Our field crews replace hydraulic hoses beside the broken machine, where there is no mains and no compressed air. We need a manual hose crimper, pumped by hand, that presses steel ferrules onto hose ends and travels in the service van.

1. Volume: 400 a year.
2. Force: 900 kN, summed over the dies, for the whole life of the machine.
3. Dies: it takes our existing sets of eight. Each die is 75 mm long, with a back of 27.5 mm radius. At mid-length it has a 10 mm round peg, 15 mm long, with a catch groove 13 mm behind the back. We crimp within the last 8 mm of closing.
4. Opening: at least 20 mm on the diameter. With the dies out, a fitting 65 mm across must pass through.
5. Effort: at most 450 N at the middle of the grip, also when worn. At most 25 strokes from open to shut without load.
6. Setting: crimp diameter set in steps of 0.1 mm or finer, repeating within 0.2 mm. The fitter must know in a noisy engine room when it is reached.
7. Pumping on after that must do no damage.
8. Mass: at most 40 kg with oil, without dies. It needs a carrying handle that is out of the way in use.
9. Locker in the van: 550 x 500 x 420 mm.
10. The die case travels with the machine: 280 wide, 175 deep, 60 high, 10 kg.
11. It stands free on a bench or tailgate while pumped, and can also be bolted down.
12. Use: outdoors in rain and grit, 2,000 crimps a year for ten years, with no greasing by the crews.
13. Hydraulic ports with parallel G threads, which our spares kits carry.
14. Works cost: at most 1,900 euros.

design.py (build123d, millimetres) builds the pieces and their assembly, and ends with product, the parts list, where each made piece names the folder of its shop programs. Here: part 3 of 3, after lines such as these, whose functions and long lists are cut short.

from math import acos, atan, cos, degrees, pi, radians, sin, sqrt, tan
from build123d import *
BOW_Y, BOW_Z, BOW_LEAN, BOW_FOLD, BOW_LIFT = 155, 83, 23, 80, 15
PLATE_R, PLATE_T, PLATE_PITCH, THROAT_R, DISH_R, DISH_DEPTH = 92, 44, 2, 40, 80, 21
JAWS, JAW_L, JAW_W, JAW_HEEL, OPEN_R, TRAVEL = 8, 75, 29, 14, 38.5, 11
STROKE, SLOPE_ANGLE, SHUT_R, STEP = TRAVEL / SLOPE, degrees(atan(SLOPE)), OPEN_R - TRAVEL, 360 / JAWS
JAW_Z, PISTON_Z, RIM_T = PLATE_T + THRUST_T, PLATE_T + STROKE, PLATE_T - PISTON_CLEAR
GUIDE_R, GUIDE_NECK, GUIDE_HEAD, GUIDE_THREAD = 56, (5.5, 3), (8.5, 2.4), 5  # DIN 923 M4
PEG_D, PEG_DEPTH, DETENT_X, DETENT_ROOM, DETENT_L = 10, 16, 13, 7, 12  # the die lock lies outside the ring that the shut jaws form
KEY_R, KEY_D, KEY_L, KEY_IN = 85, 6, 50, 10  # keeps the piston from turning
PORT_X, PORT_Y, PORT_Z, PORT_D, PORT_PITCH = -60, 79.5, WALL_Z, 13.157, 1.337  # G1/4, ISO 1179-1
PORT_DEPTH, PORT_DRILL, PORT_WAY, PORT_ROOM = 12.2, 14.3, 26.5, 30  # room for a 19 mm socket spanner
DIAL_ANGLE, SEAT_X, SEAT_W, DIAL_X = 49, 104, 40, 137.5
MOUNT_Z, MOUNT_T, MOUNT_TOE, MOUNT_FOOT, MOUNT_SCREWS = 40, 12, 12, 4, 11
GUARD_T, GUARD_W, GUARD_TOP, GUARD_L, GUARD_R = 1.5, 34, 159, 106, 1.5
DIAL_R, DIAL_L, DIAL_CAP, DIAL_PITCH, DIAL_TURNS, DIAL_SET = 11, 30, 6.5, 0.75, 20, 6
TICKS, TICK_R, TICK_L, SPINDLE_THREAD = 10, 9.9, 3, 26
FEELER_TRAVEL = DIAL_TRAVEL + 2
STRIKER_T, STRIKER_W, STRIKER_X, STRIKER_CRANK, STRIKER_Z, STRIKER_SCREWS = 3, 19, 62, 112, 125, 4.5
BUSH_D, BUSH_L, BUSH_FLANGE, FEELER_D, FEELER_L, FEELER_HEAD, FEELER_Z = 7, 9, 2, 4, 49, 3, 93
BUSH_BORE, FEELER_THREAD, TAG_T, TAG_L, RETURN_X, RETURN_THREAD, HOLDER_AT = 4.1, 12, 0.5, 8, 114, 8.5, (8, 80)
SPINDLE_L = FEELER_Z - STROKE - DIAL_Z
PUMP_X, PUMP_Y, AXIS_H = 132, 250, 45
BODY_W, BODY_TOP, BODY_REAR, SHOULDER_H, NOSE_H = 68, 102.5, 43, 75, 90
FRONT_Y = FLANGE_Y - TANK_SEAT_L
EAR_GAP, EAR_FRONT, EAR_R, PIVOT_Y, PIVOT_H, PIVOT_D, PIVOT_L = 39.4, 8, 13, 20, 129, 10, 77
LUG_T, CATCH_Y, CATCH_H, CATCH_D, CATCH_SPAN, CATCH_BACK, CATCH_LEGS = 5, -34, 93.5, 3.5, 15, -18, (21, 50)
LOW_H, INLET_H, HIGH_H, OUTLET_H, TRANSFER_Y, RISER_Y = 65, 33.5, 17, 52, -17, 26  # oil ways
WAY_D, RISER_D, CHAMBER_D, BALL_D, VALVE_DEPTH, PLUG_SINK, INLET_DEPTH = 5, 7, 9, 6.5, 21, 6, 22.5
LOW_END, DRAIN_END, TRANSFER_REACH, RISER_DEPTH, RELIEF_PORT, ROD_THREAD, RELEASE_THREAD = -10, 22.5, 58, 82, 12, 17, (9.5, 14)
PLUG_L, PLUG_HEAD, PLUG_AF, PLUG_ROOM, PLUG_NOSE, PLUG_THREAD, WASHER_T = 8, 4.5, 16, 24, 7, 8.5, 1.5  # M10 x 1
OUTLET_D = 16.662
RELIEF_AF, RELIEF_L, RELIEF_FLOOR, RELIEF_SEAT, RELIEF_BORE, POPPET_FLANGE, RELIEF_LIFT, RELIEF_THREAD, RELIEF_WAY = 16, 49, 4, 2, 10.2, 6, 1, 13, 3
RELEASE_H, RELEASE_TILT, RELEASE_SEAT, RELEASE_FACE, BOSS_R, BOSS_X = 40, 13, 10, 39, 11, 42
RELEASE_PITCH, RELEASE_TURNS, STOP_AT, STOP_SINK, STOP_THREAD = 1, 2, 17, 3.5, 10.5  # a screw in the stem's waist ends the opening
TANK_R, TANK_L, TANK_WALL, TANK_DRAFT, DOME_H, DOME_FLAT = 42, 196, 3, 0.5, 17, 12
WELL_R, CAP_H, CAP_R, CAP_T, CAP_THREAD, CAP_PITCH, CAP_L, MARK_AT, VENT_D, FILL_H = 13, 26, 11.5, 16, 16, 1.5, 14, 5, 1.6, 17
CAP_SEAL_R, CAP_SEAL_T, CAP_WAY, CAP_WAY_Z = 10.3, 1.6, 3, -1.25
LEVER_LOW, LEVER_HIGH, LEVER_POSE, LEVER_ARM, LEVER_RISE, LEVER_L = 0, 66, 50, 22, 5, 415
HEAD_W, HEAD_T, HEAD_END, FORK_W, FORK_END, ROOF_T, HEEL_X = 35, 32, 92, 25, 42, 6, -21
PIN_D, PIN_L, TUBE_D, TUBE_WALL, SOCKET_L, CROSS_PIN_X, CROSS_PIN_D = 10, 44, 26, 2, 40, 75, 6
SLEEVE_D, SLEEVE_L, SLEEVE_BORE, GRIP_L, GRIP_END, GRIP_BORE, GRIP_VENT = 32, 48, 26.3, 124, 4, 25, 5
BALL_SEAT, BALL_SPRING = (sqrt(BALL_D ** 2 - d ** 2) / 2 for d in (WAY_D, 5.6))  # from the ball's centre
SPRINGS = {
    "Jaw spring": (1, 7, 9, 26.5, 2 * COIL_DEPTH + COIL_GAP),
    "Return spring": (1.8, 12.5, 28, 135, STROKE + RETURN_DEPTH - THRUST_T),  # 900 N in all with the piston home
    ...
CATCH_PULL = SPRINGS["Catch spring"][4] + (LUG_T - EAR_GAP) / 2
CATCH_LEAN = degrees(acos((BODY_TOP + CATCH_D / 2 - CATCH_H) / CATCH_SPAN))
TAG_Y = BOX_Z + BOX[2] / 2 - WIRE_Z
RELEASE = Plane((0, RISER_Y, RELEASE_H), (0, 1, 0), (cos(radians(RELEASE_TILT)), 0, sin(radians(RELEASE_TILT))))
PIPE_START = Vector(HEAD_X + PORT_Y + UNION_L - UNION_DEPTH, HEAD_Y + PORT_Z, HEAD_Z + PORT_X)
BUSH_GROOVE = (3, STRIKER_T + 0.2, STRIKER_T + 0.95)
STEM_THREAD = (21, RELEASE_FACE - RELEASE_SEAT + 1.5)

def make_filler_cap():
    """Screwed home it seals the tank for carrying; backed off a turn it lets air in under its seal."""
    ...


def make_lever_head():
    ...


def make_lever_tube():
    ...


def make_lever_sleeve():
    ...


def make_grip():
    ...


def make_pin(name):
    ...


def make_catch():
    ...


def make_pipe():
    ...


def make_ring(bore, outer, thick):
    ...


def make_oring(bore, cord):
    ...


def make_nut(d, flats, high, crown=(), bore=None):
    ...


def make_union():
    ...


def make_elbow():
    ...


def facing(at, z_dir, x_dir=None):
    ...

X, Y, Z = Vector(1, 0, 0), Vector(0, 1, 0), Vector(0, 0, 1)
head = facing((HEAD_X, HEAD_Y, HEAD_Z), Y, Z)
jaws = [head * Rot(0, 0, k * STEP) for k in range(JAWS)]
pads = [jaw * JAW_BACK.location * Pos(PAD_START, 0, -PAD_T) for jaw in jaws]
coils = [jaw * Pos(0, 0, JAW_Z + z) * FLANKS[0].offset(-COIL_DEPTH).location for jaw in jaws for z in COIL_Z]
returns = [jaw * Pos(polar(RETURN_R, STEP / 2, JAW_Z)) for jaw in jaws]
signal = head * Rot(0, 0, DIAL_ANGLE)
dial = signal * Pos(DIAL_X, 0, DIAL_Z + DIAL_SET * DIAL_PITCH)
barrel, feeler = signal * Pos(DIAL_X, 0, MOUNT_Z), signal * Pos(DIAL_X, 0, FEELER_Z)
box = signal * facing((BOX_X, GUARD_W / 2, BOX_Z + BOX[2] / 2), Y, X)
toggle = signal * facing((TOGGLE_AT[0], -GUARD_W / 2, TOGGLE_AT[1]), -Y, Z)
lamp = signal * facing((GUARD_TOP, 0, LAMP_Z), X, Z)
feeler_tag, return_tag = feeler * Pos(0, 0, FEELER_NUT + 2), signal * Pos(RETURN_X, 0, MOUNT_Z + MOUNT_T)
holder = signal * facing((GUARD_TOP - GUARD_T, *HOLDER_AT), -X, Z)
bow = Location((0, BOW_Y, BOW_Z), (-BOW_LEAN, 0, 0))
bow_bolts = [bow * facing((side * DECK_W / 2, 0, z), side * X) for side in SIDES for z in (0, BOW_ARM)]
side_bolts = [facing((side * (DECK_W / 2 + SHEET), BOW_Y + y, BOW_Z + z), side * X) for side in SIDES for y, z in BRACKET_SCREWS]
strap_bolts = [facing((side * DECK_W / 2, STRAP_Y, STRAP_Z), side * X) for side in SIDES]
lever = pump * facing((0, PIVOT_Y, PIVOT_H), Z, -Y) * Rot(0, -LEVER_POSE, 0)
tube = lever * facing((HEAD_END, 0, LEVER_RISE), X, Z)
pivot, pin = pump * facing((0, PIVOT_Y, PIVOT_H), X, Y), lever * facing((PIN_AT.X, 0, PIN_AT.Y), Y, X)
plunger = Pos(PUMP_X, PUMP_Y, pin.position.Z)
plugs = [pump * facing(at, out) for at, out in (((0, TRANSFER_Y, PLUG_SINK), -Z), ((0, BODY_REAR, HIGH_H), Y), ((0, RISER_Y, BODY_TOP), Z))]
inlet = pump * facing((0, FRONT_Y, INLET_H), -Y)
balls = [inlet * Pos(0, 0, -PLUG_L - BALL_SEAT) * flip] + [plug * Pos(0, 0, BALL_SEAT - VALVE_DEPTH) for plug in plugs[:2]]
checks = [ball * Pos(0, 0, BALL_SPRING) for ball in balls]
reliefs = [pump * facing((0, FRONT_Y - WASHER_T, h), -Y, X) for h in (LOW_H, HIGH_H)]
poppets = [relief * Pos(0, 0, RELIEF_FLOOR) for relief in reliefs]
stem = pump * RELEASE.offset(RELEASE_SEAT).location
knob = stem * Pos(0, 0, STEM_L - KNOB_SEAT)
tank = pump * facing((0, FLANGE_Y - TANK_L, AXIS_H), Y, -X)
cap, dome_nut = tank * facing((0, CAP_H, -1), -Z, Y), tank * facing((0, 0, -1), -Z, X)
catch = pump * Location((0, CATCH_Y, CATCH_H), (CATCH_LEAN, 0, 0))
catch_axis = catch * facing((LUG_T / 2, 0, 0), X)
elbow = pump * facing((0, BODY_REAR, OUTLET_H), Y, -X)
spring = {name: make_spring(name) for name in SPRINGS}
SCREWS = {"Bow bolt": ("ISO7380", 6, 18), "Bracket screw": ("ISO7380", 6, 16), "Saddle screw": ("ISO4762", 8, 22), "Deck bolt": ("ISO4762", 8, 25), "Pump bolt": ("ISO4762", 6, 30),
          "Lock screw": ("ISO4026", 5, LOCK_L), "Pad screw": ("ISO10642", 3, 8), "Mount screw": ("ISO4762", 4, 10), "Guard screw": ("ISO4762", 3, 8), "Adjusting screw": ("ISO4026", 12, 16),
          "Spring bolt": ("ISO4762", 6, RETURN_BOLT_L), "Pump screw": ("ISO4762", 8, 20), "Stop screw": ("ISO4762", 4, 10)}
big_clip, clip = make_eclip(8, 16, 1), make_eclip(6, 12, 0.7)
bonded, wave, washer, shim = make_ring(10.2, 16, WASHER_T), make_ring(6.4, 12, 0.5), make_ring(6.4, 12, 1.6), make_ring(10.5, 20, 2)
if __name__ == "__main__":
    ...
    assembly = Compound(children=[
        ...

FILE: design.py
        dome_nut * Pos(0, 0, 2) * make_nut(8, 13, 6.4, [(6.15, 6), (6.15, 10), (5.3, 13), (3.2, 15.2), (1, 16)], bore=9.6),  # Dome nut-1
        cap * make_filler_cap(),  # Filler cap-1
        cap * Pos(0, 0, -CAP_SEAL_T / 2) * make_oring(16, 2),  # Cap seal-1
        lever * make_lever_head(),  # Lever head-1
        tube * Pos(0, 0, -SOCKET_L) * make_lever_tube(),  # Lever tube-1
        lever * Pos(CROSS_PIN_X, 0, LEVER_RISE - HEAD_T / 2) * make_ring(3.6, CROSS_PIN_D + 0.04, HEAD_T),  # Spring pin-1
        tube * make_lever_sleeve(),  # Lever sleeve-1
        tube * Pos(0, 0, LEVER_L - HEAD_END - GRIP_L) * make_grip(),  # Grip-1
        pivot * make_pin("Pivot pin"),  # Pivot pin-1

        *[pivot * Rot(turn, 0, 0) * Pos(0, 0, BODY_W / 2 + 0.2) * big_clip for turn in (0, 180)],  # Pivot clip
        *[pivot * Rot(turn, 0, 0) * Pos(0, 0, EAR_GAP / 2 - 2) * shim for turn in (0, 180)],  # Pivot washer
        pin * make_pin("Plunger pin"),  # Plunger pin-1
        *[pin * Rot(turn, 0, 0) * Pos(0, 0, HEAD_W / 2 + 0.2) * big_clip for turn in (0, 180)],  # Pivot clip
        signal * Pos(DIAL_X, 0, STRIKER_Z + BUSH_GROOVE[1]) * clip,  # Clip-2
        catch * make_catch(),  # Catch-1
        catch_axis * spring["Catch spring"],  # Catch spring-1
        catch_axis * Pos(0, 0, -LUG_T - 0.4) * make_ring(CATCH_D - 0.05, 6.5, 0.4),  # Push-on washer-1
        catch_axis * Pos(0, 0, SPRINGS["Catch spring"][4]) * make_ring(CATCH_D - 0.05, 8.5, 0.4),  # Stop washer-1
        head * facing((PORT_X, PORT_Y, PORT_Z), Y) * make_union(),  # Union-1
        elbow * make_elbow(),  # Elbow-1
        Pos(PIPE_START) * make_pipe(),  # Pipe-1
    ])

    def spot(place, *at):
        return list((place * Pos(*at)).position) if at else list(place.position)

    def way(place, *along):
        return list((place * Pos(*along)).position - place.position)

    def copies(name, count):
        return [f"{name}-{k + 1}" for k in range(count)]

    def put(names, place, along, travel):
        return {"put": names.split(", ") if isinstance(names, str) else names, "from": way(place, *along), "travel": travel}

    def each(name, places, along, travel, first=1):
        return [put(f"{name}-{k}", at, along, travel) for k, at in enumerate(places, first)]

    def thread(male, d, pitch, start, end):
        return {"male": male, "d": d, "pitch": pitch, "from": list(start), "to": list(end)}

    def coil(name, copy, place, first, second):
        return {"copy": f"{name}-{copy}", "from": [first, spot(place)], "to": [second, spot(place, 0, 0, SPRINGS[name][4])]}

    def lead(colour, *through):
        return {"d": 1.2, "finish": f"{colour} plastic", "through": [[body, spot(place, *at), way(place, *along)] for body, place, at, along in through]}

    BLUE, BLACK, ZINC, SATIN = "#0a8fd8 paint", "black paint", "zinc steel", "#c4c6c9 nickel"
    S235, S355, ALLOY, FREE, CASE = "mild steel S235", "structural steel S355", "alloy steel 42CrMo4", "free-cutting steel 11SMnPb30", "case-hardening steel 16MnCr5"
    MADE = {"Deck": (S235, BLUE), "Left rail": (S235, BLUE), "Right rail": (S235, BLUE), "Bow bracket": (S235, BLACK), "Bow": (S355, BLACK), "Saddle": (S355, "blackened steel"),
            "Housing": (ALLOY, SATIN), "Front plate": (ALLOY, SATIN), "Piston": (ALLOY, "chrome"), "Jaw": (ALLOY, "blackened steel"),
            "Thrust ring": (S355, "dark grey paint"), "Slope plate": (S355, "dark grey paint"),
            "Dial bracket": ("aluminium 6061-T6", "aluminium"), "Dial barrel": ("stainless steel 303", "stainless steel"), "Dial": ("aluminium 6061-T6", "aluminium"),
            "Dial spindle": ("brass C360", "brass"), "Guard": ("steel DC01", BLUE), "Striker": (S235, SATIN), "Feeler bush": ("acetal (POM)", "black plastic"), "Feeler": ("brass C360", "brass"),
            "Pump body": ("aluminium 7075-T6", "#28282b paint"), "Plunger": (CASE, "chrome"), "Valve plug": (ALLOY, ZINC), "Inlet seat": (FREE, "steel"), "Relief body": ("steel C45", "steel"),
            "Poppet": ("bearing steel 100Cr6", "steel"), "Release stem": ("steel C45", "blackened steel"), "Knob": ("PA6-GF30", "black plastic"), "Reservoir": ("PA6-GF30", "#28282b plastic"),
            "Filler cap": ("acetal (POM)", "white plastic"), "Lever head": (S355, "blackened steel"), "Lever tube": (S355, BLACK), "Lever sleeve": ("stainless steel 304", "stainless steel"),
            "Grip": ("rubber NBR", "black rubber"), "Sole": ("rubber NBR", "black rubber"), "Pivot pin": (CASE, "steel"), "Plunger pin": (CASE, "steel"), "Catch": ("stainless spring steel 301", "stainless steel"), "Pipe": (S355, ZINC),
            **{name: ("spring steel", "steel") for name in SPRINGS}}
    STANDARD = {**{name: "{} M{}x{}".format(*size) for name, size in SCREWS.items()}, "Wave washer": "DIN137 M6", "Bow washer": "ISO7089 M6", "Pivot washer": "ISO7089 M10",
                "Lock nut": "ISO7040 M6", "Deck nut": "ISO7040 M8", "Box nut": "ISO10511 M3", "Dome nut": "DIN1587 M8", "Tie rod": "ROD M8x210", "Tie rod nut": "ISO7040 M8", "Key pin": f"ISO2338 {KEY_D}x{KEY_L}",
                "Clip": "DIN6799 6", "Pivot clip": "DIN6799 8", "Feeler nut": "ISO4035 M4", "Adjusting nut": "ISO4035 M12", "Check ball": "BALL 6.5", "Switch nut": "ISO4035 M6x0.75",
                "Dial friction ring": "ORING 13.5x1.5", "Stem seal": "ORING 7x1.8", "Large plunger seal": "ORING 20x2.5", "Tank seal": "ORING 77x2.5", "Cap seal": "ORING 16x2"}
    UNITS = {"Piston seal": ("polyurethane U-cup piston seal 165 x 150 x 8, 700 bar", "TPU", "blue rubber"), "Sleeve seal": ("polyurethane U-cup rod seal 135 x 150 x 8, 700 bar", "TPU", "blue rubber"),
             "Small plunger seal": ("polyurethane U-cup piston seal 11 x 7 x 3.5, 700 bar", "TPU", "blue rubber"),
             "Piston back-up ring": ("split back-up ring 150 x 165 x 1.5", "acetal (POM)", "white plastic"), "Sleeve back-up ring": ("split back-up ring 135 x 150 x 1.5", "acetal (POM)", "white plastic"),
             "Plunger back-up ring": ("split back-up ring 7 x 11 x 1", "acetal (POM)", "white plastic"),
             "Piston guide band": ("split guide band 165 x 6 x 1.5, bronze-filled PTFE", "PTFE", "brown plastic"), "Sleeve guide band": ("split guide band 135 x 6 x 1.5, bronze-filled PTFE", "PTFE", "brown plastic"),
             "Piston wiper": ("external wiper 165 x 157 x 4", "rubber NBR", "black rubber"), "Sleeve wiper": ("rod wiper 135 x 143 x 4", "rubber NBR", "black rubber"),
             "Guide pin": ("shoulder screw DIN 923 M4 x 3", "steel", "steel"), "Die lock": ("headed ball plunger M5 x 12", "steel", "blackened steel"),
             "Large washer": ("large washer ISO 7093 M8", "steel", ZINC), "Strainer": ("push-in suction strainer 5 mm, 0.1 mesh", "brass", "brass"),
             "Knob pin": ("spring pin ISO 8752 3 x 12", "spring steel", "steel"),
             "Sealing ring": ("self-centring bonded seal M10, steel and NBR, 16 x 1.5, 1000 bar", "steel", ZINC), "Tie rod seal": ("bonded sealing washer M8, steel and NBR", "steel", ZINC),
             "Spring pin": ("spring pin ISO 8752 6 x 32", "spring steel", "steel"), "Push-on washer": ("push-on retaining clip 3.5 x 6.5", "stainless spring steel 301", "stainless steel"),
             "Stop washer": ("push-on retaining clip 3.5 x 8.5", "stainless spring steel 301", "stainless steel"),
             "Union": ("cutting-ring stud union 8S G1/4, 800 bar", "steel", ZINC), "Elbow": ("cutting-ring stud union 8S G3/8 with swivel elbow, 800 bar", "steel", ZINC),
             "Battery box": ("battery holder with contacts and two solder tags", "ABS", "black plastic"), "Battery lid": ("snap lid of the battery holder", "ABS", "black plastic"),
             "Cell": ("9 V block battery 6LR61", "steel", "steel"),
             "Case strap": ("webbing strap 25 x 2 with cam buckle and an M6 end plate on each end, 2500 N", "PA6", "black plastic"),
             "Feeler tag": ("solder tag M4", "brass", "brass"), "Return tag": ("solder tag M3", "brass", "brass"), "Cable holder": ("self-adhesive cable holder 8 x 8", "PA6", "white plastic"),
             "Toggle switch": ("miniature toggle switch, on-off, 28 V 3 A", "steel", "chrome"), "Lamp": ("LED panel indicator M6 x 0.75, 9 V 0.1 W, with built-in resistor", "PC", "clear")}
    pieces = {name: {"folder": name.lower().replace(" ", "_"), "material": material, "finish": finish} for name, (material, finish) in MADE.items()}
    pieces |= {name: {"bought": size} for name, size in STANDARD.items()}
    pieces |= {name: {"bought": sold_as, "material": material, "finish": finish} for name, (sold_as, material, finish) in UNITS.items()}
    for name in ("Piston back-up ring", "Sleeve back-up ring", "Plunger back-up ring", "Piston guide band", "Sleeve guide band", "Push-on washer", "Stop washer"):
        pieces[name]["flexible"] = True
    pieces["Cell"]["grams"] = 46
    for name in ("Bow bolt", "Bracket screw", "Pump bolt", "Pump screw", "Stop screw", "Deck bolt", "Guard screw", "Lock screw", "Wave washer", "Clip", "Pivot clip"):
        pieces[name]["finish"] = ZINC
    pieces["Mount screw"] |= {"material": "stainless steel 304", "finish": "stainless steel"}  # A2-70, as they sit in nickel and hard chrome
    stud = [thread(True, 10, 1, (0, 0, 0), (0, 0, -PLUG_L))]
    ports = [((0, FRONT_Y, h), Y) for h in (LOW_H, HIGH_H, INLET_H)] + [((0, TRANSFER_Y, PLUG_SINK), Z), ((0, BODY_REAR, HIGH_H), -Y), ((0, RISER_Y, BODY_TOP), -Z)]
    for name, threads in {
        "Housing": [thread(False, 2 * PLATE_R, PLATE_PITCH, (0, 0, 0), (0, 0, RIM_T))], "Front plate": [thread(True, 2 * PLATE_R, PLATE_PITCH, (0, 0, 0), (0, 0, RIM_T))],
        "Dial barrel": [thread(False, 8, DIAL_PITCH, (0, 0, -4), (0, 0, MOUNT_T))], "Dial spindle": [thread(True, 8, DIAL_PITCH, (0, 0, SPINDLE_THREAD), (0, 0, SPINDLE_L))],
        "Feeler": [thread(True, FEELER_D, 0.7, (0, 0, FEELER_L - FEELER_THREAD), (0, 0, FEELER_L))],
        "Valve plug": stud, "Inlet seat": stud, "Relief body": [thread(True, 10, 1, (0, 0, 0), (0, 0, -PLUG_L - 3))],
        "Guide pin": [thread(True, 4, 0.7, (0, 0, 0), (0, 0, -GUIDE_THREAD))],
        "Release stem": [thread(True, 12, RELEASE_PITCH, (0, 0, STEM_THREAD[0]), (0, 0, STEM_THREAD[1]))],
        "Pump body": [thread(False, 10, 1, at, Vector(at) + into * 10) for at, into in ports]
        + [thread(False, 8, 1.25, (0, FRONT_Y, AXIS_H), (0, FRONT_Y + ROD_THREAD, AXIS_H)), thread(False, 12, RELEASE_PITCH, RELEASE.offset(RELEASE_FACE).origin, RELEASE.offset(RELEASE_FACE - RELEASE_THREAD[0]).origin)],
        "Reservoir": [thread(False, CAP_THREAD, CAP_PITCH, (0, CAP_H, CAP_SEAL_T - 1), (0, CAP_H, CAP_L - 2))], "Filler cap": [thread(True, CAP_THREAD, CAP_PITCH, (0, 0, 0), (0, 0, -CAP_L))],
        "Toggle switch": [thread(True, 6, 0.75, (0, 0, -GUARD_T), (0, 0, 5))], "Lamp": [thread(True, 6, 0.75, (0, 0, 0), (0, 0, -7))],
        "Die lock": [thread(True, 5, 0.8, (0, 0, 0), (0, 0, DETENT_L))], "Union": [thread(True, PORT_D, PORT_PITCH, (0, 0, 0), (0, 0, -10))],
        "Elbow": [thread(True, OUTLET_D, PORT_PITCH, (0, 0, 0), (0, 0, -10))]}.items():
        pieces[name]["threads"] = threads

    world, axial, back = Location(), (0, 0, 1), (0, 0, -1)
    jaw_names = [f"jaw {k + 1}" for k in range(JAWS)]
    valves = ["inlet valve", "transfer valve", "outlet valve"]
    lever_down = LEVER_LOW - LEVER_POSE
    ball_lift = VALVE_DEPTH + WASHER_T - PLUG_L - PLUG_NOSE - BALL_SEAT - BALL_D / 2
    in_tank, in_head = spot(tank, 0, -20, TANK_L / 2), spot(head, PORT_X, PORT_Y - PORT_DEPTH - 5, PORT_Z)
    product = {
        "name": "Hand-pump hose crimper", "yearly": 400, "pieces": pieces,
        "bodies": {"frame": ["Deck-1"], "bow": ["Bow-1"] + [c for name in ("Bow bolt", "Wave washer", "Bow washer", "Lock nut") for c in copies(name, 4)],
                   "piston": ["Piston-1", "Piston seal-1", "Piston back-up ring-1", "Piston guide band-1", "Piston wiper-1", "Striker-1", "Feeler bush-1", "Clip-2", "Mount screw-3", "Mount screw-4"],
                   "feeler": ["Feeler-1", "Feeler tag-1"] + copies("Feeler nut", 2),
                   **{name: [f"Jaw-{k}", f"Slope plate-{k}", f"Die lock-{k}", f"Pad screw-{2 * k - 1}", f"Pad screw-{2 * k}"] for k, name in enumerate(jaw_names, 1)},
                   "dial": ["Dial-1", "Dial spindle-1", "Clip-1"], "release": ["Release stem-1", "Stem seal-1", "Knob-1", "Knob pin-1"],
                   "lever": ["Lever head-1", "Lever tube-1", "Spring pin-1", "Lever sleeve-1", "Grip-1", "Plunger pin-1", "Pivot clip-3", "Pivot clip-4"],
                   "plunger": ["Plunger-1", "Large plunger seal-1", "Small plunger seal-1", "Plunger back-up ring-1"], "catch": ["Catch-1", "Push-on washer-1", "Stop washer-1"],
                   **{name: [f"Check ball-{k}"] for k, name in enumerate(valves, 1)}, "unloader": ["Poppet-1"], "overload": ["Poppet-2"], "cap": ["Filler cap-1"]},
        "joins": [["Left rail-1", "Deck-1", "weld"], ["Right rail-1", "Deck-1", "weld"], ["Key pin-1", "Housing-1", "press"], ["Strainer-1", "Inlet seat-1", "press"],
                  ["Dial barrel-1", "Dial bracket-1", "press"], ["Dial spindle-1", "Dial-1", "press"], ["Knob-1", "Release stem-1", "press"], ["Battery lid-1", "Battery box-1", "snap"],
                  ["Knob pin-1", "Release stem-1", "press"], ["Spring pin-1", "Lever head-1", "press"], ["Lever sleeve-1", "Lever tube-1", "glue"], ["Cable holder-1", "Guard-1", "glue"],
                  *[[c, "Thrust ring-1", "glue"] for c in copies("Spring bolt", JAWS)],  # thread locker
                  *[[c, "Deck-1", "glue"] for c in copies("Sole", 4)],
                  ["Grip-1", "Lever tube-1", "press"], ["Push-on washer-1", "Catch-1", "clamp"], ["Stop washer-1", "Catch-1", "clamp"],
                  ["Pipe-1", "Union-1", "crimp"], ["Pipe-1", "Elbow-1", "crimp"]],  # cutting rings that the union nuts close, and that can be undone
        "joints": [
            {"name": "lever", "type": "hinge", "on": "frame", "moves": "lever", "at": spot(pivot), "axis": [-1, 0, 0], "range": [lever_down, LEVER_HIGH - LEVER_POSE], "holds_by": "posed"},
            {"name": "plunger", "type": "slide", "on": "frame", "moves": "plunger", "at": spot(plunger), "axis": [0, 0, 1]},
            {"name": "piston", "type": "slide", "on": "frame", "moves": "piston", "at": spot(head), "axis": [0, -1, 0], "range": [0, STROKE], "holds_by": "load"},
            *[{"name": name, "type": "slide", "on": "frame", "moves": name, "at": spot(at, GUIDE_R, 0, JAW_Z), "axis": way(at, -1, 0, 0), "range": [0, TRAVEL]} for name, at in zip(jaw_names, jaws)],
            {"name": "feeler", "type": "slide", "on": "piston", "moves": "feeler", "at": spot(feeler), "axis": [0, 1, 0], "range": [0, FEELER_TRAVEL]},
            {"name": "dial", "type": "screw", "on": "frame", "moves": "dial", "at": spot(dial), "axis": [0, 1, 0], "pitch": DIAL_PITCH,
             "range": [-360 * DIAL_SET, 360 * (DIAL_TURNS - DIAL_SET)], "holds_by": ["Dial friction ring-1", "Dial-1"]},
            {"name": "release", "type": "screw", "on": "frame", "moves": "release", "at": spot(stem), "axis": way(stem, *axial), "pitch": RELEASE_PITCH, "range": [0, 360 * RELEASE_TURNS]},
            {"name": "cap", "type": "screw", "on": "frame", "moves": "cap", "at": spot(cap), "axis": [0, -1, 0], "pitch": CAP_PITCH, "range": [0, 360 * CAP_L / CAP_PITCH], "comes_out": True},
            {"name": "bow", "type": "turn-slide", "on": "frame", "moves": "bow", "at": spot(bow), "axis": [0, 0, 1], "about": [-1, 0, 0],
             "range": {"slide": [0, BOW_LIFT], "turn": [-BOW_LEAN, BOW_FOLD - BOW_LEAN]}, "after": {"lever": lever_down, "bow.turn": -BOW_LEAN}, "holds_by": ["Bow-1", "Bow bracket-2"]},
            {"name": "catch", "type": "turn-slide", "on": "frame", "moves": "catch", "at": spot(catch), "axis": [-1, 0, 0], "range": {"slide": [0, CATCH_PULL], "turn": [0, 2 * CATCH_LEAN]},
             "holds_by": ["Push-on washer-1", "Pump body-1"]},
            *[{"name": name, "type": "slide", "on": "frame", "moves": name, "at": spot(at), "axis": way(at, *axial), "range": [0, ball_lift], "holds_by": "load"} for name, at in zip(valves, balls)],
            # The poppets lift against their springs alone, and no setting of the screws reaches them
            *[{"name": name, "type": "slide", "on": "frame", "moves": name, "at": spot(at), "axis": way(at, *axial), "range": [0, RELIEF_LIFT], "holds_by": "load"}
              for name, at in zip(("unloader", "overload"), poppets)]],
        "stops": [{"joint": joint, "at": at, "between": [first, second]} for joint, at, first, second in (
            ("lever", lever_down, "Lever head-1", "Pump body-1"), ("lever", LEVER_HIGH - LEVER_POSE, "Lever head-1", "Pump body-1"),
            ("piston", 0, "Piston-1", "Housing-1"), ("piston", STROKE, "Piston-1", "Slope plate-1"), ("release", 0, "Release stem-1", "Pump body-1"),
            ("release", 360 * RELEASE_TURNS, "Release stem-1", "Stop screw-1"), ("bow.slide", BOW_LIFT, "Bow bolt-3", "Bow bracket-2"),
            ("dial", -360 * DIAL_SET, "Clip-1", "Dial barrel-1"), ("dial", 360 * (DIAL_TURNS - DIAL_SET), "Dial-1", "Dial barrel-1"),
            ("cap", 0, "Filler cap-1", "Reservoir-1"), ("feeler", FEELER_TRAVEL, "Feeler-1", "Feeler bush-1"),
            ("catch.slide", CATCH_PULL, "Stop washer-1", "Pump body-1"), ("bow.turn", -BOW_LEAN, "Bow bolt-4", "Bow bracket-2"), ("bow.turn", BOW_FOLD - BOW_LEAN, "Bow bolt-4", "Bow bracket-2"))],
        "loops": [{"between": ["plunger", "lever"], "type": "slot", "along": [0, 1, 0], "at": spot(pin), "axis": [1, 0, 0]}],
        "followers": [{"joint": name, "between": [f"Slope plate-{k}", "Piston-1"], "toward": -1} for k, name in enumerate(jaw_names, 1)]
        + [{"joint": "feeler", "between": ["Feeler-1", "Dial spindle-1"], "toward": -1}],

        "springs": [*[coil("Jaw spring", k + 1, at, jaw_names[k // 2], jaw_names[(k // 2 + 1) % JAWS]) for k, at in enumerate(coils)],
                    *[coil("Return spring", k + 1, at, "frame", "piston") for k, at in enumerate(returns)], *[coil("Check spring", k + 1, at, valves[k], "frame") for k, at in enumerate(checks)],
                    coil("Unloader spring", 1, poppets[0] * Pos(0, 0, POPPET_FLANGE), "unloader", "frame"), coil("Overload spring", 1, poppets[1] * Pos(0, 0, POPPET_FLANGE), "overload", "frame"),
                    coil("Feeler spring", 1, feeler * Pos(0, 0, FEELER_HEAD), "feeler", "piston"), coil("Catch spring", 1, catch_axis, "frame", "catch")],
        # Battery, switch, lamp, feeler; from the spindle the current returns through barrel and bracket
        "cables": [lead("red", ("frame", box, (1.5, TAG_Y, -3), back), ("frame", signal, (147, 9, 85), (1, -1, 0)), ("frame", toggle, (4.5, 0, -14), axial)),
                   lead("red", ("frame", toggle, (-4.5, 0, -14), back), ("frame", signal, (146, 7, 64), back), ("frame", lamp, (1.3, 0, -11), axial)),
                   lead("red", ("frame", lamp, (-1.3, 0, -11), back), ("frame", signal, (150, 10, 66), (1, 0, 1)), ("frame", holder, (-5, 0, 2), (1, 0, 0)),
                        ("frame", holder, (5, 0, 2), (1, 0, 0)), ("feeler", feeler_tag, (15, 0, -3), (-1, 0, 2)), ("feeler", feeler_tag, (TAG_L, 0, TAG_T), (-1, 0, -1))),
                   lead("black", ("frame", box, (-1.5, TAG_Y, -3), back), ("frame", signal, (126, 11, 76), back), ("frame", return_tag, (TAG_L, 0, TAG_T), back))],

        "order": [
            put("Deck-1", world, axial, 10), put("Left rail-1, Right rail-1", world, back, 80),
            put(copies("Sole", 4), world, back, 10), put("Case strap-1", world, (0, -1, 0), 60),
            *each("Bracket screw", strap_bolts, axial, 25, 5), *each("Lock nut", strap_bolts, back, 15, 11),
            # The spring bolts, set with thread locker, hold ring, jaws, springs and piston together as one pack
            {"group": "jaw ring", "steps": [put("Thrust ring-1", head, back, 10), put(copies("Guide pin", JAWS), head, axial, 10)] + [step for k, at in enumerate(jaws, 1) for step in (
                {"group": f"jaw {k}", "steps": [put(f"Jaw-{k}", at, axial, 10), put(f"Die lock-{k}", at, back, 40), put(f"Slope plate-{k}", pads[k - 1], axial, 10),
                                                put(f"Pad screw-{2 * k - 1}, Pad screw-{2 * k}", pads[k - 1], axial, 15)]},
                put(f"@jaw {k}", at, (1, 0, 0), 60), put(f"Jaw spring-{2 * k - 1}, Jaw spring-{2 * k}", coils[2 * k - 1], axial, 10))]},
            {"group": "pack", "steps": [put("Piston-1", head, axial, 10), *[put(f"Piston {name}-1", head, back, 35) for name in ("back-up ring", "seal", "guide band", "wiper")],
                                        put(copies("Return spring", JAWS), head, back, 105), put("@jaw ring", head, back, 60), put(copies("Spring bolt", JAWS), head, axial, 130)]},
            {"group": "micrometer", "steps": [put("Dial bracket-1", head, axial, 10), put("Dial barrel-1", head, back, 20), put("Dial friction ring-1", head, back, 10),
                                              put("Return tag-1", head, axial, 10), put("Guard screw-5", head, axial, 12),
                                              {"group": "dial", "steps": [put("Dial-1", head, back, 10), put("Dial spindle-1", head, axial, 40)]}, put("@dial", head, back, 70), put("Clip-1", dial, (-1, 0, 0), 10)]},
            {"group": "contact", "steps": [put("Striker-1", head, axial, 10), put("Feeler bush-1", head, back, 15), put("Clip-2", feeler, (-1, 0, 0), 10),
                                           put("Feeler spring-1", head, back, 10), put("Feeler-1", head, back, 50),
                                           *[put(c, head, axial, 12) for c in ("Feeler nut-1", "Feeler tag-1", "Feeler nut-2")]]},
            {"group": "signal", "steps": [put("Guard-1", head, axial, 10), {"put": ["Toggle switch-1"], "path": [way(toggle, 0, 0, -12.6), way(signal, -60, 0, 0)]},
                                          put("Switch nut-1", toggle, axial, 15), put("Lamp-1", lamp, axial, 15), put("Switch nut-2", lamp, back, 12), put("Battery box-1", box, axial, 10),
                                          put("Guard screw-4", box, axial, 15), put("Box nut-1", box, back, 8), put("Cable holder-1", holder, axial, 8)]},
            {"group": "head", "steps": [
                put("Housing-1", head, axial, 10), put("Key pin-1", head, axial, 15), *[put(f"Sleeve {name}-1", head, axial, 30) for name in ("back-up ring", "seal", "guide band", "wiper")],
                put("@pack", head, back, 175), {**put("Front plate-1", head, back, 50), "lead": PLATE_PITCH, "at": spot(head)},
                put(copies("Lock screw", 2), head, back, 50), put("Union-1", head, (0, 1, 0), 40), put("@contact", head, axial, 70),
                put("Mount screw-3, Mount screw-4", head, axial, 15), put("@micrometer", signal, (1, 0, 0), 30), put("Mount screw-1, Mount screw-2", signal, (1, 0, 0), 12),
                put("@signal", signal, (1, 0, 0), 70), put("Guard screw-1", toggle, axial, 12), put("Guard screw-2, Guard screw-3", box, axial, 12),
                put("Saddle-1", head, axial, 10), put(copies("Saddle screw", 2), head, axial, 30)]},
            put("@head", world, axial, 50), put(copies("Deck bolt", 2), world, axial, 28), put(copies("Deck nut", 2), world, back, 16), put("Pipe-1", world, (1, 0, 0), 25),
            {"group": "plunger", "steps": [put("Plunger-1", world, axial, 10), put("Large plunger seal-1", world, back, 50), put("Plunger back-up ring-1", world, back, 10), put("Small plunger seal-1", world, back, 10)]},
            {"group": "release", "steps": [put("Release stem-1", stem, axial, 10), put("Stem seal-1", stem, back, 16), put("Knob-1", stem, axial, 15), put("Knob pin-1", knob, (1, 0, 0), 35)]},
            {"group": "lever", "steps": [put("Lever head-1", tube, back, 10), put("Lever tube-1", tube, axial, 45), put("Spring pin-1", lever, axial, 35), put("Lever sleeve-1", tube, axial, 340),
                                         put("Grip-1", tube, axial, 130)]},
            {"group": "pump", "steps": [
                put("Pump body-1", world, axial, 10), put("Check spring-1", inlet, axial, 30), *each("Check ball", [inlet] + plugs[:2], axial, 30), put("Inlet seat-1", inlet, axial, 15), put("Strainer-1", inlet, axial, 15),
                *each("Check spring", plugs[:2], axial, 30, 2), *each("Sealing ring", plugs + reliefs, axial, 10), *each("Valve plug", plugs, axial, 25),
                *each("Relief body", reliefs, axial, 20), *each("Poppet", reliefs, axial, 50), put("Unloader spring-1, Overload spring-1", inlet, axial, 45), *each("Adjusting screw", reliefs, axial, 15),
                *each("Adjusting nut", reliefs, axial, 10), put("Elbow-1", elbow, axial, 15), put("@plunger", world, axial, 110), put("Catch-1", catch_axis, back, 40), put("Push-on washer-1", catch_axis, axial, 40),
                put("Catch spring-1", catch_axis, axial, 35), put("Stop washer-1", catch_axis, axial, 10), put("@lever", world, axial, 60), put(copies("Pivot washer", 2), world, axial, 30),
                put("Pivot pin-1", pivot, axial, 80), put(copies("Pivot clip", 2), pivot, (-1, 0, 0), 15), put("Plunger pin-1", pin, axial, 50), put("Pivot clip-3, Pivot clip-4", pin, (-1, 0, 0), 15),
                # The inner nut backs the tank's floor, so that the dome nut squeezes it and doesn't bend it
                put("Tank seal-1", inlet, axial, 70), put("Tie rod-1", inlet, axial, 20), put("Tie rod nut-1", inlet, axial, 30), put("Large washer-3", inlet, axial, 20),
                put("Reservoir-1", inlet, axial, 220), put("Tie rod seal-1", inlet, axial, 20), put("Dome nut-1", inlet, axial, 20),
                put("Cap seal-1", inlet, axial, 15), put("Filler cap-1", inlet, axial, 20)]},
            put("@pump", world, (1, 0, 0), 30), put(copies("Pump bolt", 2), world, axial, 32), put("Lock nut-9, Lock nut-10", world, back, 15),
            put(copies("Large washer", 2), world, back, 10), put(copies("Pump screw", 2), world, back, 25), put("@release", stem, axial, 40), put("Stop screw-1", elbow, axial, 15),
            {"group": "bow", "steps": [put("Bow-1", bow, axial, 10), *each("Bow bracket", side_bolts[::2], back, 10), *each("Bow bolt", bow_bolts, back, 25),
                                       *[step for name in ("Wave washer", "Bow washer", "Lock nut") for step in each(name, bow_bolts, axial, 12)]]},
            put("@bow", world, (0, 1, 0), 260), *each("Bracket screw", side_bolts, axial, 25), *each("Lock nut", side_bolts, back, 15, 5),
            put("Cell-1", head, back, 65), put("Battery lid-1", head, back, 15)],
        "show": [{"move": {"bow.turn": BOW_FOLD - BOW_LEAN, "cap": 360}, "seconds": 0.7},
                 *[step for k in (1, 2, 3) for step in ({"move": {"lever": lever_down, "piston": k * (STROKE - DIAL_SET * DIAL_PITCH) / 3}, "seconds": 0.7}, {"move": {"lever": 0}, "seconds": 0.5})],
                 {"light": True, "seconds": 0.6}, {"move": {"release": 360}, "seconds": 0.5}, {"light": False, "move": {"piston": 0}, "seconds": 0.8}],
        "spec": {"volts": 9, "mates": [["Housing-1", "G1/4"], ["Pump body-1", "G3/8"]],
                 "work": [{"drive": "lever", "by": "arm", "out": "plunger", "travel": 23, "newtons": 5300},
                          {"drive": "piston", "by": "fluid", "out": "jaw 1", "travel": TRAVEL, "newtons": 900000 / JAWS, "rated": 487000}],
                 "flows": [{"of": "oil", "bar": 700, "in": in_tank, "out": in_head, "open": dict.fromkeys(valves, ball_lift), "shut": dict.fromkeys(valves, 0), "bore": 1},
                           {"of": "oil", "bar": 700, "in": in_head, "out": in_tank, "open": {"release": 360 * RELEASE_TURNS}, "shut": {"release": 0}, "bore": 1}],
                 "loads": [{"joint": "lever", "newtons": 434}, {"on": "Bow-1", "newtons": 400, "way": [0, 0, 1]}, *[{"in": c, "bar": 700} for c in ("Pump body-1", "Pipe-1", "Housing-1")]]}}
